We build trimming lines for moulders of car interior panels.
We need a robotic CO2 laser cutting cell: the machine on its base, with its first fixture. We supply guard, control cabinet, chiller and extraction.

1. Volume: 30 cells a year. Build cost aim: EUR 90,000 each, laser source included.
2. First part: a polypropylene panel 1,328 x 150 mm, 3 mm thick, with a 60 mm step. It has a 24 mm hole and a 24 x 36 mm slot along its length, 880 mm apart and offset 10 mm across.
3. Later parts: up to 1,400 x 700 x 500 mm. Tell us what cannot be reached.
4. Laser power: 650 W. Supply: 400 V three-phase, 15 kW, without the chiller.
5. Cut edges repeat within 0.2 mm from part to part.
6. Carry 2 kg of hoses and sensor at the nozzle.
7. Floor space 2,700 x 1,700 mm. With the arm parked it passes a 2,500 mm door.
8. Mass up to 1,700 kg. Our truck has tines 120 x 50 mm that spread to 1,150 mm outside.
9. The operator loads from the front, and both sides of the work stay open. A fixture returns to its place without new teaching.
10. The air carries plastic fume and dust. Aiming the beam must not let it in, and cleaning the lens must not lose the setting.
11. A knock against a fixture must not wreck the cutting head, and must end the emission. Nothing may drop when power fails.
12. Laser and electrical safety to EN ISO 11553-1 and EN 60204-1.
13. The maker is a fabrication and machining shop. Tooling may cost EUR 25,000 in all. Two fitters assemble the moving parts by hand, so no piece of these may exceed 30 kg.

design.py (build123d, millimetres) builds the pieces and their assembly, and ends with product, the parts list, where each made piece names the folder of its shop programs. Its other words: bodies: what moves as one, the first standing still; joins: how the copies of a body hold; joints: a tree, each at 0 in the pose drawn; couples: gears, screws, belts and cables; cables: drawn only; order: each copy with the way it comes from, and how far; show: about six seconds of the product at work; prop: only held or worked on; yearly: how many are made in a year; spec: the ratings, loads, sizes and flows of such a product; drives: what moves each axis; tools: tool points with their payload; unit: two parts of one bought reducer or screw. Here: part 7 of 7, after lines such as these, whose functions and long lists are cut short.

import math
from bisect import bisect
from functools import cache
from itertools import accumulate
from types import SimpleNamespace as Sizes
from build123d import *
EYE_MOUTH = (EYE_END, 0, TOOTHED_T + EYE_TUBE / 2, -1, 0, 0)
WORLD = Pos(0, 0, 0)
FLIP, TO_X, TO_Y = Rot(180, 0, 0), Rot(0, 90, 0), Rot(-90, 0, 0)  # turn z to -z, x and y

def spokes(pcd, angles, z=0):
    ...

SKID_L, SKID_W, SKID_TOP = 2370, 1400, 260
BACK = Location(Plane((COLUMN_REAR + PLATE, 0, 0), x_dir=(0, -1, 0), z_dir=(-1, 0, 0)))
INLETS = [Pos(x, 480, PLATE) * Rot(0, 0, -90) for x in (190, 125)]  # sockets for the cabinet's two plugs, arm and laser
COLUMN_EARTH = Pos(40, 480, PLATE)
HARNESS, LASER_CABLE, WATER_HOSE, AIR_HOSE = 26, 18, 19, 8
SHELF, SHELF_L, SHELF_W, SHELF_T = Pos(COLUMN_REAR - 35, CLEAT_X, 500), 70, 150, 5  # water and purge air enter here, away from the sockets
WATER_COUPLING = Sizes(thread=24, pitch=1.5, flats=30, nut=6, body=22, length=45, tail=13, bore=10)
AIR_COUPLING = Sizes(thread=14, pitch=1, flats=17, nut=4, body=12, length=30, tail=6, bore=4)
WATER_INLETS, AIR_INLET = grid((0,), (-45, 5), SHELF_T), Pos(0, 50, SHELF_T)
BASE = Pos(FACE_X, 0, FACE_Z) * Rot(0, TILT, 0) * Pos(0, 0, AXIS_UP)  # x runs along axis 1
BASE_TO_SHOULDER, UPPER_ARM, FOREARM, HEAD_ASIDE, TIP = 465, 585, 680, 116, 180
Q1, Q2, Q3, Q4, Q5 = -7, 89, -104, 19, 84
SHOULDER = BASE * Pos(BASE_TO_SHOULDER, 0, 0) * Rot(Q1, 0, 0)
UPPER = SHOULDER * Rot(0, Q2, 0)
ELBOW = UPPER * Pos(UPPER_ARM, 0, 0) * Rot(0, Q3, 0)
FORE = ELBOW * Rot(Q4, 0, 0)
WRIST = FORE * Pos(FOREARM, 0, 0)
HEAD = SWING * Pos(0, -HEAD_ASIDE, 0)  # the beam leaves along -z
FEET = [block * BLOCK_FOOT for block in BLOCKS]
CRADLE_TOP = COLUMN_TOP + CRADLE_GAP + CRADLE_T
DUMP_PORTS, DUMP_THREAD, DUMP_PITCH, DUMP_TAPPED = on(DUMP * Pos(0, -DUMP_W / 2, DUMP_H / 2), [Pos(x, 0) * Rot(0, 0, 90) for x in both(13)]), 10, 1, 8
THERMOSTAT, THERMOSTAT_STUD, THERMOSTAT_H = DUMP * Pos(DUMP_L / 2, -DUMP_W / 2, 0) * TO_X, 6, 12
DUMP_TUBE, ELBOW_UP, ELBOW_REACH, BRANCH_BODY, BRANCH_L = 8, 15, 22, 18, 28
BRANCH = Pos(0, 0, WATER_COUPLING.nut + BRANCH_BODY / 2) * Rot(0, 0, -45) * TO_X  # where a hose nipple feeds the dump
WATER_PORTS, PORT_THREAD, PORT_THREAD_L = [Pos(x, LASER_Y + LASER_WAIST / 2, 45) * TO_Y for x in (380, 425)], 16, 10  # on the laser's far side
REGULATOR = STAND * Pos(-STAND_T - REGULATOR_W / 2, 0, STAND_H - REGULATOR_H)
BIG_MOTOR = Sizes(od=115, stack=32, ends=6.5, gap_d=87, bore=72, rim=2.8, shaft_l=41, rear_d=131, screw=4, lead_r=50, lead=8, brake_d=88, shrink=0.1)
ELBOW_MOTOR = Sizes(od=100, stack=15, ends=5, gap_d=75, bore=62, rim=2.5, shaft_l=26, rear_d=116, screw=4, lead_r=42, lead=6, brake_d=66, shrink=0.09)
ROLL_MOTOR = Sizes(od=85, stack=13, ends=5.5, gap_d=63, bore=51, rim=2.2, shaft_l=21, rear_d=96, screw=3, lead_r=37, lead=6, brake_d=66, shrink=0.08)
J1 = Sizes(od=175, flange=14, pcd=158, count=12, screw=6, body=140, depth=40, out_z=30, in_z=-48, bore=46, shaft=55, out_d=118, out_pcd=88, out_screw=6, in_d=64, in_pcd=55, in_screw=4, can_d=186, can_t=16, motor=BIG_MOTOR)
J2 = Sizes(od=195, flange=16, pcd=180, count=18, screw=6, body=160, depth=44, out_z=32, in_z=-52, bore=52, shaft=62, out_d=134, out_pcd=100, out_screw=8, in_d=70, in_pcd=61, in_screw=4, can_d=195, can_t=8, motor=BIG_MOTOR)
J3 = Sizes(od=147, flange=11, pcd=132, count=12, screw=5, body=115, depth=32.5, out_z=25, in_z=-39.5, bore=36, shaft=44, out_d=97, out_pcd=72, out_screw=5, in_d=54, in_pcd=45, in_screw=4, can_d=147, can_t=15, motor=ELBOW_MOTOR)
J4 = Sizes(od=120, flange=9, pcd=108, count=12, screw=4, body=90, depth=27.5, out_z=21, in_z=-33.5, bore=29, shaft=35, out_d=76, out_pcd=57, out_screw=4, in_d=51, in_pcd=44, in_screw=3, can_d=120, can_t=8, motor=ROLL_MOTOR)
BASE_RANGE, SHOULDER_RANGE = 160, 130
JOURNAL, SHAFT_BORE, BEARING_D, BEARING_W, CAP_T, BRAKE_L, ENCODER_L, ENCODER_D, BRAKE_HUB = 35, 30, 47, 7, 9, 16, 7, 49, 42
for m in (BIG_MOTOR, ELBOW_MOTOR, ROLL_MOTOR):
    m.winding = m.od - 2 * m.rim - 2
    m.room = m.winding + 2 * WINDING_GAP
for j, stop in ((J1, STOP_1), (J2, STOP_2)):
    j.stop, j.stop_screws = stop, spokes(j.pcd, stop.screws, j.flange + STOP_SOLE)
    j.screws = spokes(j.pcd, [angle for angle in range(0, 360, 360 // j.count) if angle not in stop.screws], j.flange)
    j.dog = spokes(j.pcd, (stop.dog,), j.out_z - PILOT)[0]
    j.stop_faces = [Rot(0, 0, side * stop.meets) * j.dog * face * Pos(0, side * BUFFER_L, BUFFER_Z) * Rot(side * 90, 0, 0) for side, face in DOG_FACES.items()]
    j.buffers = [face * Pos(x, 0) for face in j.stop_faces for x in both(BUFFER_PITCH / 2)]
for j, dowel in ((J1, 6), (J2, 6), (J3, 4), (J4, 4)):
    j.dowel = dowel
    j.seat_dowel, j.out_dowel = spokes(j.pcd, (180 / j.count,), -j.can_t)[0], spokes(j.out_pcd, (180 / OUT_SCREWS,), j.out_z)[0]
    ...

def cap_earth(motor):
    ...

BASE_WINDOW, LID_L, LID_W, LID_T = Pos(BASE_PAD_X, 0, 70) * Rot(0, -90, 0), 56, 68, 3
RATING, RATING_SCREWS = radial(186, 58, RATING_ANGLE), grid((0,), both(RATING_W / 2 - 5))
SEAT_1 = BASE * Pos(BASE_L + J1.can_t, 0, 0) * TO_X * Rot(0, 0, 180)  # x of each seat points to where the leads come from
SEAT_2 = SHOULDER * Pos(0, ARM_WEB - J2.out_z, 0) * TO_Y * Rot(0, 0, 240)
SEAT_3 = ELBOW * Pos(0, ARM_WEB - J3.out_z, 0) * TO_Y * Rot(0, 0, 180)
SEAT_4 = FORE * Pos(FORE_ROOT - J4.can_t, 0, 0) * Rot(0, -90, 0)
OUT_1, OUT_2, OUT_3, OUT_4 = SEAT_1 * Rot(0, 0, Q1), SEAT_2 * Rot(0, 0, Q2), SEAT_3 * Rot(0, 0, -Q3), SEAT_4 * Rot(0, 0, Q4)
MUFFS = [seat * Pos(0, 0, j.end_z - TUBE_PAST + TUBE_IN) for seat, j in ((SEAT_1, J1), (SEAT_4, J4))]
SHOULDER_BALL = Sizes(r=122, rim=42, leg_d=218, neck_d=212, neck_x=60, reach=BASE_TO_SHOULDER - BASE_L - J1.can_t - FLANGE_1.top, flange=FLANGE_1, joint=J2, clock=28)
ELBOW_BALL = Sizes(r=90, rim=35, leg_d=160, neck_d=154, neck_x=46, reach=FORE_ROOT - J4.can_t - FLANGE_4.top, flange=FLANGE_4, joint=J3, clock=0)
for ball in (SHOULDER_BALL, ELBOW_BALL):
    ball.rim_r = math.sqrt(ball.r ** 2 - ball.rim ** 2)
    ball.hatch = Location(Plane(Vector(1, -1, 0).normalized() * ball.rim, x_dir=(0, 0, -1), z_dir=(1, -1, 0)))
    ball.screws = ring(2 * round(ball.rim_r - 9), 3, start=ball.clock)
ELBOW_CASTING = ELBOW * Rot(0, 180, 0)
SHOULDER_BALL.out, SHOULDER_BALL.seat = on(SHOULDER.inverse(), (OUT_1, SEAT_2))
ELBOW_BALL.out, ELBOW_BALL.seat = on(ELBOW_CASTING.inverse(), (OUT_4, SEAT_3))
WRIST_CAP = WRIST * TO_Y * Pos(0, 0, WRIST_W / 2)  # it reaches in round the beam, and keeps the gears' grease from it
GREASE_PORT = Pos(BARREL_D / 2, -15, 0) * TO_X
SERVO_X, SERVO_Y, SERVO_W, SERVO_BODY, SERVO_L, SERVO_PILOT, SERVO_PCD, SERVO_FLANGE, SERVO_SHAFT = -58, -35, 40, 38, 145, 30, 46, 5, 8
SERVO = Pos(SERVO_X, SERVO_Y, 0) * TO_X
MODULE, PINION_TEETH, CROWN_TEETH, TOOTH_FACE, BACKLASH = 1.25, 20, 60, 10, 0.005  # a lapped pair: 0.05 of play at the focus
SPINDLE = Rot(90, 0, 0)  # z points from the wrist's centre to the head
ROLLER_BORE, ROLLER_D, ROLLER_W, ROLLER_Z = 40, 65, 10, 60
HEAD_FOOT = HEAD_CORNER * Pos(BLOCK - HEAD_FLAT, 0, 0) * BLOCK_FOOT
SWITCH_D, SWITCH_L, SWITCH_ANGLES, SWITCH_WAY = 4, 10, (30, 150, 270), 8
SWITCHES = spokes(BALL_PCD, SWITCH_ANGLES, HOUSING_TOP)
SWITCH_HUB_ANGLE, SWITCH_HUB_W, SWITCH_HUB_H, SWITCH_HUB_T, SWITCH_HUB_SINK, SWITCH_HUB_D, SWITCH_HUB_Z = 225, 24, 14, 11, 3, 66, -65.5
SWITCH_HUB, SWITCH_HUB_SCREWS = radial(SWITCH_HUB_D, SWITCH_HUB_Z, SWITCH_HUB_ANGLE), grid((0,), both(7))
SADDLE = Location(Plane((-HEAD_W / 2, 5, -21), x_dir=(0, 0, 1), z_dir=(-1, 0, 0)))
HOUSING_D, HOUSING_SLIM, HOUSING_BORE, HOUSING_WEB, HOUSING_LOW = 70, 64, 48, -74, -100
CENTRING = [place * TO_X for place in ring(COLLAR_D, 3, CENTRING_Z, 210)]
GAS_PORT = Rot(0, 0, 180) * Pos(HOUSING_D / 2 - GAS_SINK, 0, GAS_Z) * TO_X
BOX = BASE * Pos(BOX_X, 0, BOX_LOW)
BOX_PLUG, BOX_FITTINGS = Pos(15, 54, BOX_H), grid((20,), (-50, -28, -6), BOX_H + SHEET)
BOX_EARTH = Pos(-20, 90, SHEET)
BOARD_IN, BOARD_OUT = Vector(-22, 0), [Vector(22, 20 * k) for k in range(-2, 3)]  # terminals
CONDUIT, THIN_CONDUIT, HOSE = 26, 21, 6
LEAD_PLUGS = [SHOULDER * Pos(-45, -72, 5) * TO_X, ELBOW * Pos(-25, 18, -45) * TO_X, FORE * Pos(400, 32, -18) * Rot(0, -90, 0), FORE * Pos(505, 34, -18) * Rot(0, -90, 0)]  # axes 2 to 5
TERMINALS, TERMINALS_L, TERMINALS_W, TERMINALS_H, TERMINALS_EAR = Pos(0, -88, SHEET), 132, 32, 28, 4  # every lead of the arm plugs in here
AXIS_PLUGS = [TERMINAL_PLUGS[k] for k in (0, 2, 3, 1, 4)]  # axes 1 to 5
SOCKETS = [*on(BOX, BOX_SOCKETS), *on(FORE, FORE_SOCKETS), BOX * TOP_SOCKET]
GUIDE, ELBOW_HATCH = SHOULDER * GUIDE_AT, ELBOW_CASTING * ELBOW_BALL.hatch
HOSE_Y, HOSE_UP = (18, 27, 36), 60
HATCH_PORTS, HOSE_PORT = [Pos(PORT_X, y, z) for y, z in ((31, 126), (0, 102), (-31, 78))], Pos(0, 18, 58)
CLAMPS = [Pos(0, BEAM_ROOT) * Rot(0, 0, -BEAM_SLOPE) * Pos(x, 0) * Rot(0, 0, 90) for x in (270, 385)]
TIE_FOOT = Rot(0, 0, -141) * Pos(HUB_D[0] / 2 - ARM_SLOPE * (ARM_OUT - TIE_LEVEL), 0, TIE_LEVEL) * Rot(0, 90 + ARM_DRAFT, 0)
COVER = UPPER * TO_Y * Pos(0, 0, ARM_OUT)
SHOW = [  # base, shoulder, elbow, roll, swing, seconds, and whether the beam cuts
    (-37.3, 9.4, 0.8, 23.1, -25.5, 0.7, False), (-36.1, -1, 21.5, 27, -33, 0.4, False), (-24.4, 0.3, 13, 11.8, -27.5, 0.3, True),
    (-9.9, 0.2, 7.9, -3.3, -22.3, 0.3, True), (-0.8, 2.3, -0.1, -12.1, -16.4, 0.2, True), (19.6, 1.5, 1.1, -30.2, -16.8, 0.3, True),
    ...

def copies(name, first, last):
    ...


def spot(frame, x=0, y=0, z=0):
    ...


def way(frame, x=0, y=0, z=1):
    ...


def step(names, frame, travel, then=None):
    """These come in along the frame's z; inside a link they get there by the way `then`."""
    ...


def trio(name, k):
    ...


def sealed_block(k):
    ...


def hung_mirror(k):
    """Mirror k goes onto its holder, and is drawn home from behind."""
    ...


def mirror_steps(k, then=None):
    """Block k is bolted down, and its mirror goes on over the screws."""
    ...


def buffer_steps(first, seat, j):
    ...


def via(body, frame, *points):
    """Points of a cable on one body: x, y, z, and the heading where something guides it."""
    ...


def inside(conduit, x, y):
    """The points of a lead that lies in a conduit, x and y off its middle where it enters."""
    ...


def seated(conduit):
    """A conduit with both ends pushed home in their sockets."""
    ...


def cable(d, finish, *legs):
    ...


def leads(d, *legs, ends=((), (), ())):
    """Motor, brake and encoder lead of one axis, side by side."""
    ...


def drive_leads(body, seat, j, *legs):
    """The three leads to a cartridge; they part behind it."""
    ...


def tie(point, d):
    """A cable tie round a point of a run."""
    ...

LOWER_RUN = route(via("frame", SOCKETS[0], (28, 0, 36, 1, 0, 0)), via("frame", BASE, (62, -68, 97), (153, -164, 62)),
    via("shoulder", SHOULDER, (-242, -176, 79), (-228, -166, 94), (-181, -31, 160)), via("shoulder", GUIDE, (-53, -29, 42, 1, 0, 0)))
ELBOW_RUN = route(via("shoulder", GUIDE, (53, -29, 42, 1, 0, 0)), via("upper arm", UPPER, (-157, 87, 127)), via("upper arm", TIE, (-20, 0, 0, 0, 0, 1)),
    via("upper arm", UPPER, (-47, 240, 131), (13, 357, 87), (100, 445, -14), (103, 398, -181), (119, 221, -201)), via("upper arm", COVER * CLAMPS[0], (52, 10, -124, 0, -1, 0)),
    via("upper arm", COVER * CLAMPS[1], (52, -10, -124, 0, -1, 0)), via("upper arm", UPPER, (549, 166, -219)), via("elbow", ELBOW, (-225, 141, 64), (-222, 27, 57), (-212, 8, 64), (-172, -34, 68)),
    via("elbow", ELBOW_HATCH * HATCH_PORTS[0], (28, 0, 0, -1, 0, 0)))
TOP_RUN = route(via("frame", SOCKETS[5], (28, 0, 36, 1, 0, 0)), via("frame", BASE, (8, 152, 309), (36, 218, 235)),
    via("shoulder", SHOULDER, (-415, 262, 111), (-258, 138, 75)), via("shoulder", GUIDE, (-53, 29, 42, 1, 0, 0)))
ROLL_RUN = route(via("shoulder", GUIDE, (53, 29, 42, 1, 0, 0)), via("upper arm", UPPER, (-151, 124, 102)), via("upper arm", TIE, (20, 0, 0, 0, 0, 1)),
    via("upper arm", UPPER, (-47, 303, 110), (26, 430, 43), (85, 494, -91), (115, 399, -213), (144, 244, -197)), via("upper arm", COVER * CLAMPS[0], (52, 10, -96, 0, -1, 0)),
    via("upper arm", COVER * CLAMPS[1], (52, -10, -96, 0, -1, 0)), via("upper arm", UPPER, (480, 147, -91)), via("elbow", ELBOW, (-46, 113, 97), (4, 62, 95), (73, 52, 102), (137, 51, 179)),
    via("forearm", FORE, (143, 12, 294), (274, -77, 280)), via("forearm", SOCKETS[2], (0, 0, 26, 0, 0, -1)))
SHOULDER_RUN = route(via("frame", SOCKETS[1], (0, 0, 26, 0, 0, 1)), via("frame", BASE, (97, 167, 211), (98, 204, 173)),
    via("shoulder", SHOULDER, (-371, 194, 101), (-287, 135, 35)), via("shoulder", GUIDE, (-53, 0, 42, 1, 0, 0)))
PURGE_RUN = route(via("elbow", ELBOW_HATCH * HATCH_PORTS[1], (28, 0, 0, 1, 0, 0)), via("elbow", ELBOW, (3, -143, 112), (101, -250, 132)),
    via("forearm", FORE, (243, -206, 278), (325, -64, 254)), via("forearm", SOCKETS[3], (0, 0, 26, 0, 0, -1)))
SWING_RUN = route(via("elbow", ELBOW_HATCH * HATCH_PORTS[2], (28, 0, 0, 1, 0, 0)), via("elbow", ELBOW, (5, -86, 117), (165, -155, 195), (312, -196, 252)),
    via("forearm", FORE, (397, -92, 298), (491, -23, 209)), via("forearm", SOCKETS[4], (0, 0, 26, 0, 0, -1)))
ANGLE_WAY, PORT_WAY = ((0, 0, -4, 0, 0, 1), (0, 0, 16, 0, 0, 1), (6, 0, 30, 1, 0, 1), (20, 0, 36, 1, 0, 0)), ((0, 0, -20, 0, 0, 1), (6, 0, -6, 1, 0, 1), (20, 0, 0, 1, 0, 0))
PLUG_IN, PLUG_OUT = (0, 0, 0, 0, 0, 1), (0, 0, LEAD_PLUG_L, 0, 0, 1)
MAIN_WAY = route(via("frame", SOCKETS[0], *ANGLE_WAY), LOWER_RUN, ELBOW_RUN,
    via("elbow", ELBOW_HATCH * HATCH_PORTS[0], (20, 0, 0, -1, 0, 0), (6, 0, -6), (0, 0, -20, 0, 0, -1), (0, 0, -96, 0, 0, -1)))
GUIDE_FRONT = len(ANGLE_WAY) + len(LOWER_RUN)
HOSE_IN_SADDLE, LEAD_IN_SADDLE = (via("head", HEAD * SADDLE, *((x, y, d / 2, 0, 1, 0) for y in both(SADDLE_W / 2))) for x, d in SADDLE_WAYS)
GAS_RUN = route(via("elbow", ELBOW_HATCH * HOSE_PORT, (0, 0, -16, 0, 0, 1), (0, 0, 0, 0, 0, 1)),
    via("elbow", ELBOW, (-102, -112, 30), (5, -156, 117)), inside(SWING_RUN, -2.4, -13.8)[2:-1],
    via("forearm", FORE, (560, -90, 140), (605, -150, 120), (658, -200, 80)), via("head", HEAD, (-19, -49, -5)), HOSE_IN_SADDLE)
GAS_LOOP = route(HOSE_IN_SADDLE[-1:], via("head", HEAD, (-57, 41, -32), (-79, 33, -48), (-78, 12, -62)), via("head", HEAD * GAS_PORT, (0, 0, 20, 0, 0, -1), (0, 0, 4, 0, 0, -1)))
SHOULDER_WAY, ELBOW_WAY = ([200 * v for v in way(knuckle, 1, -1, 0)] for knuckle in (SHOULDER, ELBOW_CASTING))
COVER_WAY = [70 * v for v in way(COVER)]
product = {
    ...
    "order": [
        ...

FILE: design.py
        {"put": ["@cartridge 1"], "from": way(SEAT_1), "travel": 140},
        {"put": [*copies("Reducer screw 1", 1, 6)], "from": way(SEAT_1), "travel": 45},
        step(["Stop block 1-1"], SEAT_1, 20),
        step(copies("Stop screw 1", 1, 6), SEAT_1, 60),
        *buffer_steps(1, SEAT_1, J1),
        {"put": ["Base lid-1"], "from": way(BASE * TO_X * BASE_WINDOW), "travel": 12},
        {"put": ["Lid screw-1", "Lid screw-2"], "from": way(BASE * TO_X * BASE_WINDOW), "travel": 20},
        step(["Rating plate-1"], BASE * TO_X * RATING, 15),
        step(copies("Rating screw", 1, 2), BASE * TO_X * RATING, 15),
        {"group": "shoulder", "steps": [
            {"put": ["Shoulder-1"]},
            step(["Long dowel 6-2"], SEAT_2, 15),
            {"group": "flange 1", "steps": [
                {"put": ["Shoulder flange-1"]},
                step(["Short dowel 6-1", "Long dowel 6-3"], OUT_1, 30),
                step(["Shoulder tube-1"], OUT_1, 200),
                step(["Stop dog-1"], OUT_1, -45),
                step(copies("Dog screw", 1, 2), OUT_1, 20),
            ]},
            {"put": ["@flange 1"], "from": way(OUT_1, 0, 0, -1), "travel": 40},
            {"put": [*copies("Shoulder flange screw", 1, 8)], "from": way(OUT_1, 0, 0, -1), "travel": 60},
        ]},
        {"put": ["@shoulder"], "from": way(OUT_1), "travel": 190},
        step(["Shoulder post-1"], OUT_1, 200, SHOULDER_WAY),
        step(copies("Output screw 1", 1, 12), OUT_1, 240, SHOULDER_WAY),
        step(["Block dowel-3"], FEET[2], 20, SHOULDER_WAY),
        sealed_block(3),
        step(["@block 3"], FEET[2], 12, SHOULDER_WAY),
        *mirror_steps(3, SHOULDER_WAY),
        {"group": "cartridge 2", "steps": [
            {"put": ["Reducer 2 housing-1", "Reducer 2 output-1", "Reducer 2 input-1"]},
            {"group": "rotor 2", "steps": [
                {"put": ["Rotor shaft 2-1"]},
                {"put": ["Big rotor-2"], "from": way(SEAT_2, 0, 0, -1), "travel": 90},
            ]},
            {"put": ["@rotor 2"], "from": way(SEAT_2, 0, 0, -1), "travel": 10},
            {"put": [*copies("Big rotor screw", 7, 12)], "from": way(SEAT_2, 0, 0, -1), "travel": 90},
            {"group": "stator 2", "steps": [
                {"put": ["Motor can 2-1"]},
                {"put": ["Big stator-2"], "from": way(SEAT_2), "travel": 110},
            ]},
            {"put": ["@stator 2"], "from": way(SEAT_2, 0, 0, -1), "travel": 140},
            {"group": "rear cap 2", "steps": [
                {"put": ["Big rear cap-2"]},
                {"put": ["Rotor bearing outer-2", "Rotor bearing inner-2"], "from": way(SEAT_2), "travel": 15},
            ]},
            {"put": ["@rear cap 2"], "from": way(SEAT_2, 0, 0, -1), "travel": 40},
            {"put": [*copies("Cap screw M4", 7, 12)], "from": way(SEAT_2, 0, 0, -1), "travel": 25},
            {"put": ["Toothed washer-3"], "from": way(SEAT_2 * Pos(0, 0, J2.cap_z) * cap_earth(BIG_MOTOR)), "travel": 8},
            {"put": ["Earth terminal-3"], "from": way(SEAT_2 * Pos(0, 0, J2.cap_z) * cap_earth(BIG_MOTOR)), "travel": 8},
            {"put": ["Earth screw-3"], "from": way(SEAT_2 * Pos(0, 0, J2.cap_z) * cap_earth(BIG_MOTOR)), "travel": 12},
            {"put": ["Big brake body-2", "Big brake disc-2"], "from": way(SEAT_2, 0, 0, -1), "travel": 30},
            {"put": ["Big encoder reader-2", "Big encoder ring-2"], "from": way(SEAT_2, 0, 0, -1), "travel": 15},
            {"put": [*copies("Brake screw", 4, 6)], "from": way(SEAT_2, 0, 0, -1), "travel": 35},
        ]},
        {"put": ["@cartridge 2"], "from": way(SEAT_2), "travel": 140},
        {"put": [*copies("Reducer screw 2", 1, 13)], "from": way(SEAT_2), "travel": 45},
        step(["Stop block 2-1"], SEAT_2, 20),
        step(copies("Stop screw 2", 1, 5), SEAT_2, 60),
        *buffer_steps(5, SEAT_2, J2),
        {"put": ["Lead plug-1"], "from": way(SHOULDER, 1, -1, 0), "travel": 150},
        {"put": ["Shoulder hatch-1"], "from": way(SHOULDER * SHOULDER_BALL.hatch), "travel": 40},
        {"put": [*copies("Hatch screw", 1, 3)], "from": way(SHOULDER * SHOULDER_BALL.hatch), "travel": 50},
        {"put": ["Conduit guide-1"], "from": way(SHOULDER), "travel": 20},
        {"put": ["Guide screw-1", "Guide screw-2"], "from": way(SHOULDER), "travel": 85},
        {"group": "upper arm", "steps": [
            {"put": ["Upper arm-1"]},
            step(["Diamond pin 6-1", "Diamond pin 4-1"], COVER, -55),
            step(["Stop dog-2"], COVER, -55),
            step(copies("Dog screw", 3, 4), COVER, 80),
            step(["Block dowel-4", "Block dowel-5", "Cover dowel-1", "Diamond pin 6-2"], COVER, 75),
        ]},
        {"put": ["@upper arm"], "from": way(UPPER, 0, 1, 0), "travel": 180},
        {"put": [*copies("Output screw 2", 1, 12)], "from": way(UPPER, 0, 1, 0), "travel": 90},
        {"group": "forearm", "steps": [
            {"put": ["Forearm-1"]},
            {"put": ["Lead plug-4"], "path": [[20 * v for v in way(FORE, 0, -3, 2)], [400 * v for v in way(SEAT_4)]]},
            {"put": ["Lead plug-3"], "path": [[20 * v for v in way(FORE, 0, -3, 2)], [280 * v for v in way(SEAT_4)]]},
            step(["Long dowel 4-2"], SEAT_4, 15),

            {"group": "cartridge 4", "steps": [
                {"put": ["Reducer 4 housing-1", "Reducer 4 output-1", "Reducer 4 input-1"]},
                {"group": "rotor 4", "steps": [
                    {"put": ["Rotor shaft 4-1"]},
                    {"put": ["Roll rotor-1"], "from": way(SEAT_4, 0, 0, -1), "travel": 90},
                ]},
                {"put": ["@rotor 4"], "from": way(SEAT_4, 0, 0, -1), "travel": 10},
                {"put": [*copies("Roll rotor screw", 1, 6)], "from": way(SEAT_4, 0, 0, -1), "travel": 90},
                {"group": "stator 4", "steps": [
                    {"put": ["Motor can 4-1"]},
                    {"put": ["Roll stator-1"], "from": way(SEAT_4), "travel": 110},
                ]},
                {"put": ["@stator 4"], "from": way(SEAT_4, 0, 0, -1), "travel": 140},
                {"group": "rear cap 4", "steps": [
                    {"put": ["Roll rear cap-1"]},
                    {"put": ["Rotor bearing outer-3", "Rotor bearing inner-3"], "from": way(SEAT_4), "travel": 15},
                ]},
                {"put": ["@rear cap 4"], "from": way(SEAT_4, 0, 0, -1), "travel": 40},
                {"put": [*copies("Cap screw M3", 1, 6)], "from": way(SEAT_4, 0, 0, -1), "travel": 25},
                {"put": ["Toothed washer-4"], "from": way(SEAT_4 * Pos(0, 0, J4.cap_z) * cap_earth(ROLL_MOTOR)), "travel": 8},
                {"put": ["Earth terminal-4"], "from": way(SEAT_4 * Pos(0, 0, J4.cap_z) * cap_earth(ROLL_MOTOR)), "travel": 8},
                {"put": ["Earth screw-4"], "from": way(SEAT_4 * Pos(0, 0, J4.cap_z) * cap_earth(ROLL_MOTOR)), "travel": 12},
                {"put": ["Small brake body-1", "Small brake disc-1"], "from": way(SEAT_4, 0, 0, -1), "travel": 30},
                {"put": ["Small encoder reader-1", "Small encoder ring-1"], "from": way(SEAT_4, 0, 0, -1), "travel": 15},
                step(["Muff guide-1"], SEAT_4, -20),
                step(trio("Muff guide screw", 1), SEAT_4, -45),
            ]},
            {"put": ["@cartridge 4"], "from": way(SEAT_4), "travel": 140},
            {"put": [*copies("Reducer screw 4", 1, 12)], "from": way(SEAT_4), "travel": 45},
            {"put": ["Conduit socket-1"], "from": way(SOCKETS[2]), "travel": 20},
            {"put": ["Socket screw-1", "Socket screw-2"], "from": way(SOCKETS[2]), "travel": 25},
            {"put": ["Conduit socket-2"], "from": way(SOCKETS[3]), "travel": 20},
            {"put": ["Socket screw-3", "Socket screw-4"], "from": way(SOCKETS[3]), "travel": 25},
            {"put": ["Conduit socket-3"], "from": way(SOCKETS[4]), "travel": 20},
            {"put": ["Socket screw-5", "Socket screw-6"], "from": way(SOCKETS[4]), "travel": 25},
        ]},
        {"group": "elbow", "steps": [
            {"put": ["Elbow-1"]},
            step(["Long dowel 4-1"], SEAT_3, 15),
            {"group": "flange 4", "steps": [{"put": ["Elbow flange-1"]}, step(["Short dowel 4-1", "Long dowel 4-3"], OUT_4, 30), step(["Elbow tube-1"], OUT_4, 150)]},
            {"put": ["@flange 4"], "from": way(OUT_4, 0, 0, -1), "travel": 40},
            {"put": [*copies("Elbow flange screw", 1, 8)], "from": way(OUT_4, 0, 0, -1), "travel": 60},
            {"put": ["@forearm"], "from": way(FORE, 1, 0, 0), "travel": 150},
            step(["Elbow post-1"], OUT_4, 85, ELBOW_WAY),
            step(copies("Output screw 4", 1, 12), OUT_4, 112, ELBOW_WAY),
            step(["Block dowel-6"], FEET[5], 20, ELBOW_WAY),
            sealed_block(6),
            step(["@block 6"], FEET[5], 12, ELBOW_WAY),
            *mirror_steps(6, ELBOW_WAY),
            {"group": "cartridge 3", "steps": [
                {"put": ["Reducer 3 housing-1", "Reducer 3 output-1", "Reducer 3 input-1"]},
                {"group": "rotor 3", "steps": [
                    {"put": ["Rotor shaft 3-1"]},
                    {"put": ["Elbow rotor-1"], "from": way(SEAT_3, 0, 0, -1), "travel": 90},
                ]},
                {"put": ["@rotor 3"], "from": way(SEAT_3, 0, 0, -1), "travel": 10},
                {"put": [*copies("Elbow rotor screw", 1, 6)], "from": way(SEAT_3, 0, 0, -1), "travel": 90},
                {"group": "stator 3", "steps": [
                    {"put": ["Motor can 3-1"]},
                    {"put": ["Elbow stator-1"], "from": way(SEAT_3), "travel": 110},
                ]},
                {"put": ["@stator 3"], "from": way(SEAT_3, 0, 0, -1), "travel": 140},
                {"group": "rear cap 3", "steps": [
                    {"put": ["Elbow rear cap-1"]},
                    {"put": ["Rotor bearing outer-4", "Rotor bearing inner-4"], "from": way(SEAT_3), "travel": 15},
                ]},
                {"put": ["@rear cap 3"], "from": way(SEAT_3, 0, 0, -1), "travel": 40},
                {"put": [*copies("Cap screw M4", 13, 18)], "from": way(SEAT_3, 0, 0, -1), "travel": 25},
                {"put": ["Toothed washer-5"], "from": way(SEAT_3 * Pos(0, 0, J3.cap_z) * cap_earth(ELBOW_MOTOR)), "travel": 8},
                {"put": ["Earth terminal-5"], "from": way(SEAT_3 * Pos(0, 0, J3.cap_z) * cap_earth(ELBOW_MOTOR)), "travel": 8},
                {"put": ["Earth screw-5"], "from": way(SEAT_3 * Pos(0, 0, J3.cap_z) * cap_earth(ELBOW_MOTOR)), "travel": 12},
                {"put": ["Small brake body-2", "Small brake disc-2"], "from": way(SEAT_3, 0, 0, -1), "travel": 30},
                {"put": ["Small encoder reader-2", "Small encoder ring-2"], "from": way(SEAT_3, 0, 0, -1), "travel": 15},
                {"put": [*copies("Brake screw", 7, 9)], "from": way(SEAT_3, 0, 0, -1), "travel": 35},
            ]},
            {"put": ["@cartridge 3"], "from": way(SEAT_3), "travel": 140},
            {"put": [*copies("Reducer screw 3", 1, 12)], "from": way(SEAT_3), "travel": 45},
            {"put": ["Lead plug-2"], "path": [ELBOW_WAY]},
        ]},
        {"put": ["@elbow"], "from": way(UPPER, 0, -1, 0), "travel": 180},
        {"put": [*copies("Output screw 3", 1, 12)], "from": way(UPPER, 0, 1, 0), "travel": 90},
        step(["Hub tube-1", "Hub tube-2"], COVER, 250),
        {"group": "arm optics", "steps": [
            sealed_block(4),
            {"put": ["@block 4"]},
            {"put": ["Arm tube-1"], "from": way(UPPER, 1, 0, 0), "travel": 20},
            sealed_block(5),
            {"put": ["@block 5"], "from": way(UPPER, 1, 0, 0), "travel": 20},
        ]},
        step(["@arm optics"], COVER, 70),
        *mirror_steps(4, COVER_WAY),
        *mirror_steps(5, COVER_WAY),
        {"put": ["Arm cover-1"], "from": way(COVER), "travel": 20},
        {"put": [*copies("Cover screw", 1, 16)], "from": way(COVER), "travel": 20},
        step(copies("Mirror lid", 1, 2), COVER, 10),
        step(copies("Mirror lid screw", 1, 8), COVER, 12),
        {"put": ["Conduit clamp-1", "Conduit clamp-2"], "from": way(COVER), "travel": 130},
        {"put": [*copies("Clamp screw", 1, 4)], "from": way(COVER), "travel": 20},
        step(copies("Clamp jaw", 1, 2), COVER * CLAMPS[0] * TO_X, 25),
        {"put": [*copies("Jaw nut", 1, 4)], "from": way(COVER * CLAMPS[0], 0, 1, 0), "travel": 25},
        step(copies("Jaw screw", 1, 4), COVER * CLAMPS[0] * TO_X, 45),
        {"put": ["Hub clamp-1"], "from": way(UPPER * TO_Y * TIE_FOOT), "travel": 20},
        {"put": ["Clamp screw-5", "Clamp screw-6"], "from": way(UPPER * TO_Y * TIE_FOOT), "travel": 16},
        {"put": ["Elbow hatch-1"], "from": way(ELBOW_CASTING * ELBOW_BALL.hatch), "travel": 40},
        {"put": [*copies("Hatch screw", 4, 6)], "from": way(ELBOW_CASTING * ELBOW_BALL.hatch), "travel": 50},
        {"group": "wrist", "steps": [
            {"put": ["Wrist housing-1"]},
            {"group": "swing", "steps": [
                {"put": ["Bearing carrier-1"]},
                {"put": ["Swing bearing outer-1", "Swing bearing inner-1"], "from": way(WRIST * SPINDLE), "travel": 20},
                {"put": ["Bearing retainer-1"], "from": way(WRIST * SPINDLE), "travel": 15},
                {"put": [*copies("Retainer screw", 1, 8)], "from": way(WRIST * SPINDLE), "travel": 15},
                step(["Spindle-1"], WRIST * SPINDLE, 30),
                step(["Block dowel-7"], WRIST * SPINDLE, 20),
                step(["Crown shim-1"], WRIST * SPINDLE, -12),
                step(["Crown gear-1"], WRIST * SPINDLE, -20),
                step(["Swing tube-1"], WRIST * SPINDLE, -12),
                step(copies("Crown screw", 1, 6), WRIST * SPINDLE, -55),
            ]},
            {"put": ["@swing"], "from": way(WRIST * SPINDLE), "travel": 40},
            {"put": [*copies("Carrier screw", 1, 4)], "from": way(WRIST * SPINDLE), "travel": 110},
            {"group": "servo", "steps": [
                {"put": ["Swing servo-1", "Swing servo shaft-1"]},
                {"put": ["Bevel pinion-1"], "from": way(WRIST, 1, 0, 0), "travel": 30},
                {"put": ["Pinion screw-1"], "from": way(WRIST), "travel": 12},
                step(["Servo shim-1"], WRIST * SERVO, 40),
            ]},
            {"put": ["@servo"], "from": way(WRIST, -1, 0, 0), "travel": 70},
            {"put": [*copies("Servo screw", 1, 4)], "from": way(WRIST, -1, 0, 0), "travel": 160},
            {"group": "wrist cap", "steps": [{"put": ["Wrist cap-1"]}, step(["Lip seal-7"], WRIST_CAP, -10), step(["Quill dowel-1"], WRIST_CAP, 20)]},
            step(["@wrist cap"], WRIST_CAP, 100),
            step(copies("Wrist cap screw", 1, 4), WRIST_CAP, 20),
            {"group": "forearm tube", "steps": [{"put": ["Forearm tube-1"]}, step(["Seal muff-2"], MUFFS[1], 25), step(["Lip seal-10"], MUFFS[1], 10)]},
            step(["@forearm tube"], MUFFS[1], 200),
            {"group": "quill", "steps": [{"put": ["Mirror quill-1"]}, step(trio("Mirror jack", 8), WRIST_CAP, 15), step(["Quill seal-1"], WRIST_CAP, -85), *hung_mirror(8)]},
            step(["@quill"], WRIST_CAP, 100),
            step(copies("Mirror spring", 9, 11), WRIST_CAP, 10),
            step(trio("Quill screw", 1), WRIST_CAP, 20),
        ]},
        {"put": ["@wrist"], "from": way(FORE, 1, 0, 0), "travel": 390},
        {"put": ["Wrist screw-1", "Wrist screw-2"], "from": way(WRIST), "travel": 25},
        {"put": ["Wrist screw-3", "Wrist screw-4"], "from": way(WRIST, 0, 0, -1), "travel": 25},
        step(["Grease plug-1"], WRIST * GREASE_PORT, 10),
        step(["Head block-1"], HEAD * HEAD_FOOT, 15),
        *mirror_steps(7),
        step(["Coupling plate-1"], HEAD, -10),
        step(copies("Coupling screw", 1, 3), HEAD, -20),
        {"group": "lens", "steps": [
            {"put": ["Lens housing-1"]},
            step([*copies("Coupling ball", 1, 3), *copies("Coupling magnet", 1, 6), *trio("Crash switch", 1)], HEAD, 15),
            step(["Lens seal-1"], HEAD, 28),
            step(["Lens-1"], HEAD, 25),
            step(["Lens sleeve-1"], HEAD, 25),
            step(["Centring collar-1"], HEAD, -30),
            {"group": "nozzle", "steps": [
                {"put": ["Nozzle cone-1"]},
                step(["Nozzle-1"], HEAD, -15),
                step(["Lock ring-1"], HEAD, 40),
                step(["Gland seal-1"], HEAD, 10),
                step(["Cone holder-1"], HEAD, 35),
                step(["Cone seal-1"], HEAD, 10),
            ]},
            step(["@nozzle"], HEAD, -35),
            *(step([f"Centring screw-{k}"], HEAD * place, 24) for k, place in enumerate(CENTRING, 1)),
            step(["Push-in fitting-1"], HEAD * GAS_PORT, 10),
            step(["Switch hub-1"], HEAD * SWITCH_HUB, 10),
            step(copies("Switch hub screw", 1, 2), HEAD * SWITCH_HUB, 18),
        ]},
        step(["@lens"], HEAD, -6, [90 * v for v in way(HEAD, 0, -1, 0)]),
        step(["Hose saddle-1"], HEAD * SADDLE, 12),
        step(copies("Saddle screw", 1, 2), HEAD * SADDLE, 20),
        {"group": "strap 1", "steps": [
            {"put": ["Box strap-1"]},
            {"put": ["Clinch nut M5-1", "Clinch nut M5-2"], "from": way(BOX, 0, 0, -1), "travel": 5},
        ]},
        {"put": ["@strap 1"], "from": [0, -1, 0], "travel": 50},
        {"group": "strap 2", "steps": [
            {"put": ["Box strap-2"]},
            {"put": ["Clinch nut M5-3", "Clinch nut M5-4"], "from": way(BOX, 0, 0, -1), "travel": 5},
        ]},
        {"put": ["@strap 2"], "from": [0, 1, 0], "travel": 50},
        {"put": ["Strap screw-1", "Strap screw-2"], "from": [0, -1, 0], "travel": 20},
        {"put": ["Strap screw-3", "Strap screw-4"], "from": [0, 1, 0], "travel": 20},
        {"group": "tray", "steps": [
            {"put": ["Box tray-1"]},
            {"put": [*copies("Clinch nut M4", 1, 4)], "from": way(BOX, -1, 0, 0), "travel": 5},
            {"put": [*copies("Clinch nut M4", 5, 7)], "from": way(BOX, 0, 0, -1), "travel": 5},
            {"put": [*copies("Board standoff", 1, 4)], "from": way(BOX, 0, 0, -1), "travel": 15},
            {"put": ["Grommet-1"], "from": way(BOX), "travel": 15},
        ]},
        {"put": ["@tray"], "from": way(BOX), "travel": 20},
        {"put": [*copies("Box pillar", 1, 4)], "from": way(BOX), "travel": 170},
        {"put": ["Toothed washer-6"], "from": way(BOX * BOX_EARTH), "travel": 8},
        {"put": ["Earth terminal-6"], "from": way(BOX * BOX_EARTH), "travel": 8},
        {"put": ["Earth screw-6"], "from": way(BOX * BOX_EARTH), "travel": 12},
        {"put": ["Brake board-1"], "from": way(BOX), "travel": 160},
        {"put": [*copies("Board screw", 1, 4)], "from": way(BOX), "travel": 160},
        step(["Terminal block-1"], BOX, 160),
        step(copies("Terminal screw", 1, 2), BOX, 160),
        {"put": ["Conduit socket-4"], "from": way(SOCKETS[1]), "travel": 20},
        {"put": ["Box screw-1", "Box screw-2"], "from": way(SOCKETS[1]), "travel": 25},
        {"put": ["Large angle socket-1"], "from": way(SOCKETS[0]), "travel": 20},
        {"put": ["Box screw-3", "Box screw-4"], "from": way(SOCKETS[0]), "travel": 70},
        {"group": "hood", "steps": [
            {"put": ["Box hood-1"]},
            {"put": [*copies("Clinch nut M4", 8, 17)], "from": way(BOX, 0, 0, -1), "travel": 5},
        ]},
        {"put": ["@hood"], "from": way(BOX), "travel": 170},
        {"put": [*copies("Hood screw", 1, 4)], "from": way(BOX), "travel": 15},
        {"put": ["Small angle socket-1"], "from": way(BOX), "travel": 20},
        {"put": ["Box screw-5", "Box screw-6"], "from": way(BOX), "travel": 60},
        {"put": ["Harness plug-1"], "from": way(BOX), "travel": 20},
        {"put": [*copies("Harness screw", 1, 4)], "from": way(BOX), "travel": 20},
        {"group": "box lid", "steps": [{"put": ["Box lid-1"]}, step(copies("Bulkhead union", 1, 3), BOX, 20), step(copies("Union nut", 1, 3), BOX, -20)]},
        step(["@box lid"], BOX, 100),
        step(copies("Box lid screw", 1, 4), BOX, 15),
        {"group": "fixture", "steps": [
            {"put": ["Fixture base-1"]},
            {"put": ["Fixture web-1", "Fixture web-2"], "from": [0, 0, 1], "travel": 20},
            {"put": ["End station-1", "High station-1", *copies("Wide station", 1, 5)], "from": [0, 0, 1], "travel": 140},
            {"put": ["Pin ledge-1", "Pin ledge-2"], "from": [0, -1, 0], "travel": 20},
            {"put": ["Locating pin-1", "Locating pin-2"], "from": [0, 0, 1], "travel": 20},
        ]},
        {"put": ["@fixture"], "path": [[0, 0, 8], [400, 0, 0]]},
        {"put": [*copies("Fixture screw", 1, 4)], "from": [0, 0, 1], "travel": 25},
        {"put": ["Workpiece-1"], "path": [[0, 0, 6], [12, 0, 0], [0, 0, 10], [250, 0, 0]]},
    ],
    "joints": [
        {"name": "base", "type": "hinge", "on": "frame", "moves": "shoulder", "at": spot(SEAT_1), "axis": way(BASE, 1, 0, 0), "range": [-BASE_RANGE - Q1, BASE_RANGE - Q1]},
        {"name": "shoulder", "type": "hinge", "on": "shoulder", "moves": "upper arm", "at": spot(SEAT_2), "axis": way(SHOULDER, 0, 1, 0), "range": [-SHOULDER_RANGE - Q2, SHOULDER_RANGE - Q2]},
        {"name": "elbow", "type": "hinge", "on": "upper arm", "moves": "elbow", "at": spot(SEAT_3), "axis": way(UPPER, 0, 1, 0), "range": [-140 - Q3, 140 - Q3]},
        {"name": "roll", "type": "hinge", "on": "elbow", "moves": "forearm", "at": spot(SEAT_4), "axis": way(ELBOW, 1, 0, 0), "range": [-270 - Q4, 270 - Q4]},
        {"name": "swing", "type": "hinge", "on": "forearm", "moves": "head", "at": spot(WRIST * SPINDLE, z=ROLLER_Z), "axis": way(WRIST, 0, 1, 0), "range": [-135 - Q5, 135 - Q5]},
        {"name": "base rotor", "type": "hinge", "on": "frame", "moves": "rotor 1", "at": spot(SEAT_1), "axis": way(SEAT_1)},
        {"name": "shoulder rotor", "type": "hinge", "on": "shoulder", "moves": "rotor 2", "at": spot(SEAT_2), "axis": way(SEAT_2)},
        {"name": "elbow rotor", "type": "hinge", "on": "elbow", "moves": "rotor 3", "at": spot(SEAT_3), "axis": way(SEAT_3, 0, 0, -1)},
        {"name": "roll rotor", "type": "hinge", "on": "forearm", "moves": "rotor 4", "at": spot(SEAT_4), "axis": way(SEAT_4)},
        {"name": "swing pinion", "type": "hinge", "on": "forearm", "moves": "pinion", "at": spot(WRIST * SERVO), "axis": way(WRIST, 1, 0, 0)},
    ],
    "couples": [
        {"follows": "base rotor", "drive": "base", "ratio": -100, "between": ["Reducer 1 input-1", "Reducer 1 output-1"], "unit": True},
        {"follows": "shoulder rotor", "drive": "shoulder", "ratio": -100, "between": ["Reducer 2 input-1", "Reducer 2 output-1"], "unit": True},
        {"follows": "elbow rotor", "drive": "elbow", "ratio": -80, "between": ["Reducer 3 input-1", "Reducer 3 output-1"], "unit": True},
        {"follows": "roll rotor", "drive": "roll", "ratio": -50, "between": ["Reducer 4 input-1", "Reducer 4 output-1"], "unit": True},
        {"follows": "swing pinion", "drive": "swing", "ratio": -CROWN_TEETH / PINION_TEETH, "between": ["Bevel pinion-1", "Crown gear-1"]},
    ],
    "drives": [
        {"joint": "base", "by": ["Big stator-1", "Big rotor-1"], "rated": 265, "peak": 568, "speed": 200, "brake": True},
        {"joint": "shoulder", "by": ["Big stator-2", "Big rotor-2"], "rated": 353, "peak": 755, "speed": 180, "brake": True},
        {"joint": "elbow", "by": ["Elbow stator-1", "Elbow rotor-1"], "rated": 118, "peak": 300, "speed": 250, "brake": True},
        {"joint": "roll", "by": ["Roll stator-1", "Roll rotor-1"], "rated": 39, "peak": 98, "speed": 400, "brake": True},
        {"joint": "swing", "by": ["Swing servo-1", "Swing servo shaft-1"], "rated": 6, "peak": 13, "speed": 350, "brake": True},
    ],
    "tools": [{"on": "Nozzle-1", "at": spot(HEAD, z=-TIP), "payload_kg": 2}],
    # The cabinet is left out, with its breakers, servo channels, chiller and gas valves. Power and signals enter by the two keyed sockets at the back of the column;
    # the laser's water and purge air enter by couplings of their own, on the shelf beyond the door.
    # 325 V DC link, five servo channels in the cabinet: axes 1 and 2 7 A (18 peak) in 4 x 1 mm2 screened; axis 3 3.2 A (9), axis 4 1.9 A (5) and axis 5 0.9 A (2.7) in 4 x 0.5 mm2.
    # The controller holds the five channels together to 4.5 kW, losses included, so that the cell stays within its 15 kW.
    # 24 V 2.5 A from the cabinet to the brake board and its fuse (12, 12, 8, 8 and 6 W). One safety channel drops the board's relay in the feed, the other opens the five returns.
    # 5 V 1 A from the servo channels to the five absolute encoders, in screened pairs. 24 V to the three crash switches, in series through their hub, to an input of the safety board.
    # The winding thermistors of axes 1 to 4 reach their servo channels by a pair in each encoder's lead.
    # Signal contacts of the harness: encoders 30, their screens 5, thermistors 8, brake board 8, crash switches 3, spare 6.
    # Laser: its own socket, with 400 V three-phase 14 A, 24 V 1 A for shutter and pilot diode, the two channels of its enable and the shutter's two position switches.
    # Earth: to a screw of its own on column, box and each joint cartridge; the swing servo and the laser take theirs in their plugs.
    # Stop buttons, door switches and the crash switches open both channels of the laser's enable, which cuts its RF supply and ends the emission, and drop the shutter as a second barrier.
    # The dump's thermostat, the chiller's flow switch and a shutter that fails to report shut open the enable too.
    # The same buttons and switches give a stop of category 1: the drives ramp down and hold, the brakes drop,
    # and 100 ms later the DC link is cut. The cell runs inside a laser-tight guard.
    "cables": [
        # harness of the arm, with its three air lines
        cable(HARNESS, "black rubber", via("frame", BACK * INLETS[0], (-62, 0, 58, -1, 0, 0)),
              via("frame", WORLD, (180, -194, 900, 0, 0, 1), (180, -194, 1835, 0, 0, 1), (192, -222, 1945), (275, -262, 1996), (490, -238, 2046), (886, -163, 2088), (1080, -113, 2129), (1205, -30, 2200)),
              via("frame", BOX * BOX_PLUG, (-62, 0, 58, 1, 0, 0))),
        # supply and signals of the laser
        cable(LASER_CABLE, "black rubber", via("frame", BACK * INLETS[1], (-62, 0, 58, -1, 0, 0)),
              via("frame", WORLD, (180, -162, 900, 0, 0, 1), (180, -162, 1835, 0, 0, 1), (215, -188, 1990), (440, -210, 2075), (690, -244, 2056), (778, -208, 2048), (806, -132, 2075, 0, 1, 0))),
        # cooling water to and from the laser
        cable(WATER_HOSE, "black rubber", via("frame", SHELF * WATER_INLETS[0], (0, 0, WATER_COUPLING.nut, 0, 0, 1)),
              via("frame", WORLD, (180, 159, 900, 0, 0, 1), (180, 159, 1850, 0, 0, 1), (215, 152, 1995), (325, 126, 2050), (380, 58, 2060, 0, -1, 0), (380, 20, 2060, 0, -1, 0))),
        cable(WATER_HOSE, "black rubber", via("frame", SHELF * WATER_INLETS[1], (0, 0, WATER_COUPLING.nut, 0, 0, 1)),
              via("frame", WORLD, (180, 184, 900, 0, 0, 1), (180, 184, 1850, 0, 0, 1), (218, 180, 1995), (358, 148, 2045), (425, 58, 2060, 0, -1, 0), (425, 20, 2060, 0, -1, 0))),
        # the same, branched off to the shutter's dump and back
        cable(DUMP_TUBE, "black plastic", via("frame", Pos(0, 0, CRADLE_TOP) * WATER_PORTS[0] * BRANCH, (0, 0, BRANCH_L - 14, 0, 0, 1), (0, 0, BRANCH_L, 0, 0, 1)),
              via("frame", WORLD, (450, 22, 2102), (560, 30, 2106), (800, 30, 2120, 1, 0, 0), (860, 4, 2125)), via("frame", DUMP_PORTS[1], (ELBOW_REACH + 40, 0, ELBOW_UP, -1, 0, 0), (6, 0, ELBOW_UP, -1, 0, 0))),
        cable(DUMP_TUBE, "black plastic", via("frame", Pos(0, 0, CRADLE_TOP) * WATER_PORTS[1] * BRANCH, (0, 0, BRANCH_L - 14, 0, 0, 1), (0, 0, BRANCH_L, 0, 0, 1)),
              via("frame", WORLD, (490, 14, 2092), (580, 19, 2098), (790, 19, 2118, 1, 0, 0), (836, -2, 2125)), via("frame", DUMP_PORTS[0], (ELBOW_REACH + 40, 0, ELBOW_UP, -1, 0, 0), (6, 0, ELBOW_UP, -1, 0, 0))),
        # the dump's thermostat, in the laser's enable loop
        cable(3, "grey plastic", via("frame", THERMOSTAT, (0, 0, THERMOSTAT_H, 0, 0, 1)), via("frame", WORLD, (910, -122, 2066), (892, -136, 2040), (850, -150, 2031), (818, -152, 2031), (806, -128, 2031, 0, 1, 0))),
        # shutter, its two switches and the pilot diode
        cable(4, "grey plastic", via("frame", WORLD, (806, -128, 2049, 0, -1, 0), (821, -143, 2047, 1, 0, -0.2), (836, -128, 2043, 0, 1, -0.15), (836, -93, 2038, 0, 1, 0))),
        # purge air through the regulator into the shutter, and so into the beam path
        cable(AIR_HOSE, "black plastic", via("frame", SHELF * AIR_INLET, (0, 0, AIR_COUPLING.nut, 0, 0, 1)),
              via("frame", WORLD, (180, 204, 900, 0, 0, 1), (180, 204, 1850, 0, 0, 1), (215, 204, 1975), (400, 190, 2005), (780, 120, 2010), (990, 40, 2085)), via("frame", REGULATOR, (0, 22, 16, 0, -1, 0))),
        cable(4, "black plastic", via("frame", REGULATOR, (0, -22, 16, 0, -1, 0)), via("frame", WORLD, (1005, -108, 2092), (940, -112, 2046), (892, -116, 2036), (874, -93, 2036, 0, 1, 0))),
        # corrugated conduits
        *[cable(CONDUIT, "black plastic", seated(run)) for run in (LOWER_RUN, ELBOW_RUN)],
        *[cable(THIN_CONDUIT, "black plastic", seated(run)) for run in (TOP_RUN, ROLL_RUN, SHOULDER_RUN, PURGE_RUN, SWING_RUN)],
        # the loom from the harness plug to the terminal block, long enough to lift the hood
        cable(16, "grey plastic", via("frame", BOX * BOX_PLUG, (-10, 0, 0, 0, 0, -1)),
              via("frame", BOX, (-34, 57, 94), (-79, 30, 85), (-94, -18, 94), (-79, -60, 87)), via("frame", BOX * TERMINALS, (-50, 0, 16, 0, 0, -1))),
        # cutting gas, air for the forearm and air for the shoulder: in the box
        cable(4, "blue plastic", via("frame", BOX * BOX_PLUG, (30, 8, 0, 0, 0, -1)),
              via("frame", BOX, (41, 44, 90), (26, -22, 78)), via("frame", BOX * BOX_FITTINGS[0], (0, 0, -17, 0, 0, 1))),
        cable(4, "blue plastic", via("frame", BOX * BOX_PLUG, (30, 0, 0, 0, 0, -1)),
              via("frame", BOX, (45, 45, 99), (29, -9, 84)), via("frame", BOX * BOX_FITTINGS[1], (0, 0, -17, 0, 0, 1))),
        cable(4, "blue plastic", via("frame", BOX * BOX_PLUG, (30, -8, 0, 0, 0, -1)),
              via("frame", BOX, (48, 45, 110), (30, 6, 90)), via("frame", BOX * BOX_FITTINGS[2], (0, 0, -17, 0, 0, 1))),
        # the same, tied to the conduit of axis 4, to the guide, where plug-in unions join the next lengths on
        cable(HOSE, "black plastic", via("frame", BOX * BOX_FITTINGS[0], (0, 0, 18, 0, 0, 1)),
              via("frame", BASE, (-83, -15, 348), (-38, 61, 337)), inside(TOP_RUN, 3.1, 13.6)[1:-1],
              via("shoulder", GUIDE, (-70, HOSE_Y[0], HOSE_UP, 1, 0, 0), (-40, HOSE_Y[0], HOSE_UP, 1, 0, 0))),
        cable(HOSE, "black plastic", via("frame", BOX * BOX_FITTINGS[1], (0, 0, 18, 0, 0, 1)),
              via("frame", BASE, (-74, -12, 346), (-34, 51, 339)), inside(TOP_RUN, 9, 10.7)[1:-1],
              via("shoulder", GUIDE, (-70, HOSE_Y[1], HOSE_UP, 1, 0, 0), (-40, HOSE_Y[1], HOSE_UP, 1, 0, 0))),
        cable(HOSE, "black plastic", via("frame", BOX * BOX_FITTINGS[2], (0, 0, 18, 0, 0, 1)),
              via("frame", BASE, (-64, 28, 354), (-22, 91, 346)), inside(TOP_RUN, 12.9, 5.5)[1:-1],
              via("shoulder", GUIDE, (-70, HOSE_Y[2], HOSE_UP, 1, 0, 0), (-40, HOSE_Y[2], HOSE_UP, 1, 0, 0))),
        *[tie(point, 32) for point in inside(TOP_RUN, 2.2, 2.7)[1:-1]],
        # cutting gas on to the head
        cable(HOSE, "white plastic", via("shoulder", GUIDE, (-40, HOSE_Y[0], HOSE_UP, 1, 0, 0)),
              via("shoulder", GUIDE, (-6, 1, 57), (19, -20, 51)), inside(MAIN_WAY, -5.6, 4.7)[GUIDE_FRONT:],
              via("elbow", ELBOW_HATCH, (-34, 31, 8), (-11, 22, 11)), GAS_RUN, GAS_LOOP[1:]),
        *[tie(point, 30) for point in inside(SWING_RUN, -0.6, -3.4)[2:-1]],
        *[tie(point, 11) for point in inside(GAS_RUN, 0.7, -0.8)[-6:-3:2]],
        *[tie(via("forearm", socket, (0, 0, 40, 0, 0, 1))[0], THIN_CONDUIT + 2) for socket in SOCKETS[2:4]],
        # crash switches, along that hose to their hub, and from there round the lens housing
        cable(2, "grey plastic", via("frame", AXIS_PLUGS[4], (0, -10, 0, 0, 0, 1)),
              via("frame", BOX, (58, -59, 83)), inside(MAIN_WAY, 7.6, -3.7),
              via("elbow", ELBOW_HATCH, (-12, 28, 12)), inside(GAS_RUN, 2.7, -3.2)[:-2], LEAD_IN_SADDLE,
              via("head", HEAD, (-42, 22, -17), (-62, 0, -30), (-62, -42, -52)), via("head", HEAD * SWITCH_HUB, (0, 0, SWITCH_HUB_T + 7, 0, 0, -1))),
        *[cable(2, "grey plastic", via("head", HEAD * switch, (0, 0, -SWITCH_L, 1, 0, -1), (6, side, -SWITCH_L - 3.5), (11, 9 * side, -SWITCH_L - 4)),
                *(via("head", HEAD * place, (0, 0, 0, 0, side, 0)) for place in spokes(HOUSING_D + 3, angles, z)),
                via("head", HEAD * SWITCH_HUB, (SWITCH_HUB_Z - z, -side * SWITCH_HUB_W / 2, 5, 0, side, 0)))
          for switch, side, angles, z in zip(SWITCHES, (-1, 1, -1), (range(-5, -90, -20), (185,), ()), (-68, -60, -62))],
        # air into the forearm and the shoulder, where it blows freely and keeps the fumes out
        cable(4, "blue plastic", via("shoulder", GUIDE, (-40, HOSE_Y[1], HOSE_UP, 1, 0, 0)),
              via("shoulder", GUIDE, (-6, 8, 62), (24, -17, 52)), inside(MAIN_WAY, 4.9, -6.3)[GUIDE_FRONT:],
              via("elbow", ELBOW_HATCH, (-38, 20, 18), (-41, 7, 19)), via("elbow", ELBOW_HATCH * HATCH_PORTS[1], (0, 0, -68, 0, 0, 1), *PORT_WAY), PURGE_RUN,
              via("forearm", SOCKETS[3], (0, 0, -5, 0, 0, -1))),
        cable(4, "blue plastic", via("shoulder", GUIDE, (-40, HOSE_Y[2], HOSE_UP, 1, 0, 0), (-4, 30, 62), (8, 10, 57), (6, 3, 36), (6, 3, 10, 0, 0, -1), (6, 3, -45, 0, 0, -1))),
        # earth of the column, of the box and of the four joint cartridges
        cable(2.5, "#9bc53d plastic", via("frame", BACK * INLETS[1], (0, -21.5, 12, 0, -1, 0)), via("frame", BACK, (78, 480, 17)),
              via("frame", BACK * COLUMN_EARTH, EYE_MOUTH)),
        cable(2.5, "#9bc53d plastic", via("frame", BOX * BOX_PLUG, (10, 12, 0, 0, 0, -1)), via("frame", BOX, (25, 82, 70)),
              via("frame", BOX * BOX_EARTH, (32, 0, 13), EYE_MOUTH)),

        *[cable(2, "#9bc53d plastic", via(body, seat * Pos(j.motor.lead_r, 0, j.cap_z - CAP_T), (1, 2, 0, 0, 0, -1), (2, 7, -9), (3, 15, -10)),
                via(body, seat * Pos(0, 0, j.cap_z) * cap_earth(j.motor), EYE_MOUTH))
          for body, seat, j in (("frame", SEAT_1, J1), ("shoulder", SEAT_2, J2), ("elbow", SEAT_3, J3), ("forearm", SEAT_4, J4))],
        # 24 V, the relay's coil and the five returns to the brake board, and its outputs, brake 1 to 5, to the plugs of axes 1 to 5
        cable(6, "grey plastic", via("frame", BOX * BOX_PLUG, (10, -8, 0, 0, 0, -1)),
              via("frame", BOX, (-1, 25, 89)), via("frame", BOX, (-22, 0, 22, 0, 0, -1))),
        *[cable(3, "grey plastic", via("frame", BOX, (out.X, out.Y, 22, 0, 0, 1), (x, out.Y / 2 - 38, z)), via("frame", plug, (0, 11, 0, 0, 0, -1)))
          for out, plug, (x, z) in zip(BOARD_OUT, AXIS_PLUGS, ((-2, 44), (18, 50), (29, 55), (6, 60), (42, 64)))],
        # axis 1
        *drive_leads("frame", SEAT_1, J1, via("frame", AXIS_PLUGS[0], PLUG_IN),
              via("frame", BOX, (-37, -62, 67), (-55, -20, 58)), via("frame", BASE, (-190, 0, 135, 0, 0, -1), (-190, 0, 100, 0, 0, -1), (-140, 0, 50, 1, 0, 0), (0, 0, 50, 1, 0, 0))),
        # axis 2, to its plug behind the hatch and on
        *leads(BIG_MOTOR.lead, via("frame", AXIS_PLUGS[1], PLUG_IN),
              via("frame", BOX, (34, -50, 78), (51, 21, 87), (66, 75, 107)), via("frame", SOCKETS[1], (0, 0, -4, 0, 0, 1)), SHOULDER_RUN,
              via("shoulder", GUIDE, (-26, 0, 45, 1, 0, 0), (-6, 0, 38), (1, -1, 18, 0, 0, -1), (-2, -1, -40, 0, 0, -1)),
              via("shoulder", SHOULDER, (-80, 7, 42), (-88, -27, 21), (-76, -57, 10)), via("shoulder", LEAD_PLUGS[0], PLUG_IN)),
        *drive_leads("shoulder", SEAT_2, J2, via("shoulder", LEAD_PLUGS[0], PLUG_OUT),
              via("shoulder", SHOULDER, (74, -33, 24), (51, -30, 92), (-2, -56, 80))),
        # axis 3, likewise
        *leads(ELBOW_MOTOR.lead, via("frame", AXIS_PLUGS[2], PLUG_IN),
              via("frame", BOX, (43, -61, 76), (68, -25, 94)), inside(MAIN_WAY, -3.3, -4),
              via("elbow", ELBOW, (-57, 1, -37)), via("elbow", LEAD_PLUGS[1], PLUG_IN)),
        *drive_leads("elbow", SEAT_3, J3, via("elbow", LEAD_PLUGS[1], PLUG_OUT),
              via("elbow", ELBOW, (58, -5, -36), (58, -36, 0), (25, -36, 43), (-27, -23, 49), (-47, -13, 21))),
        # axis 4, to its plug under the conduit sockets and on
        *leads(ROLL_MOTOR.lead, via("frame", AXIS_PLUGS[3], PLUG_IN),
              via("frame", BOX, (-40, -62, 87), (-67, -1, 85), (-48, 58, 71), (-2, 96, 93)), via("frame", SOCKETS[5], *ANGLE_WAY), TOP_RUN, ROLL_RUN,
              via("forearm", SOCKETS[2], (0, 0, -4, 0, 0, -1)),
              via("forearm", FORE, (360, -16, 26), (406, -23, 36), (447, 12, 17)), via("forearm", LEAD_PLUGS[2], PLUG_IN)),
        *drive_leads("forearm", SEAT_4, J4, via("forearm", LEAD_PLUGS[2], PLUG_OUT),
              via("forearm", FORE, (329, 33, -11))),
        # axis 5, likewise
        *leads(ROLL_MOTOR.lead, via("frame", AXIS_PLUGS[4], PLUG_IN),
              via("frame", BOX, (61, -109, 81), (50, -62, 137)), inside(MAIN_WAY, 3.3, 4),
              via("elbow", ELBOW_HATCH, (-45, 14, 3), (-43, -18, 3)), via("elbow", ELBOW_HATCH * HATCH_PORTS[2], (0, 0, -50, 0, 0, 1), *PORT_WAY), SWING_RUN,
              via("forearm", SOCKETS[4], (0, 0, -2, 0, 0, -1)),
              via("forearm", FORE, (511, -12, 21), (559, -21, 23), (569, 47, 5)), via("forearm", LEAD_PLUGS[3], PLUG_IN)),
        *leads(ROLL_MOTOR.lead, via("forearm", LEAD_PLUGS[3], PLUG_OUT),
              via("forearm", FORE, (424, 8, -22), (434, -23, -13), (457, -33, -3)), via("forearm", WRIST * SERVO, (0, 0, -SERVO_L, 0, 0, 1))),
    ],
    "show": [{"move": dict(zip(("base", "shoulder", "elbow", "roll", "swing"), angles)), "seconds": seconds, "steady": cuts} for *angles, seconds, cuts in SHOW],
    "spec": {"grams": 1450000, "size": [SKID_L, None, None], "volts": 400, "watts": 15000},
}
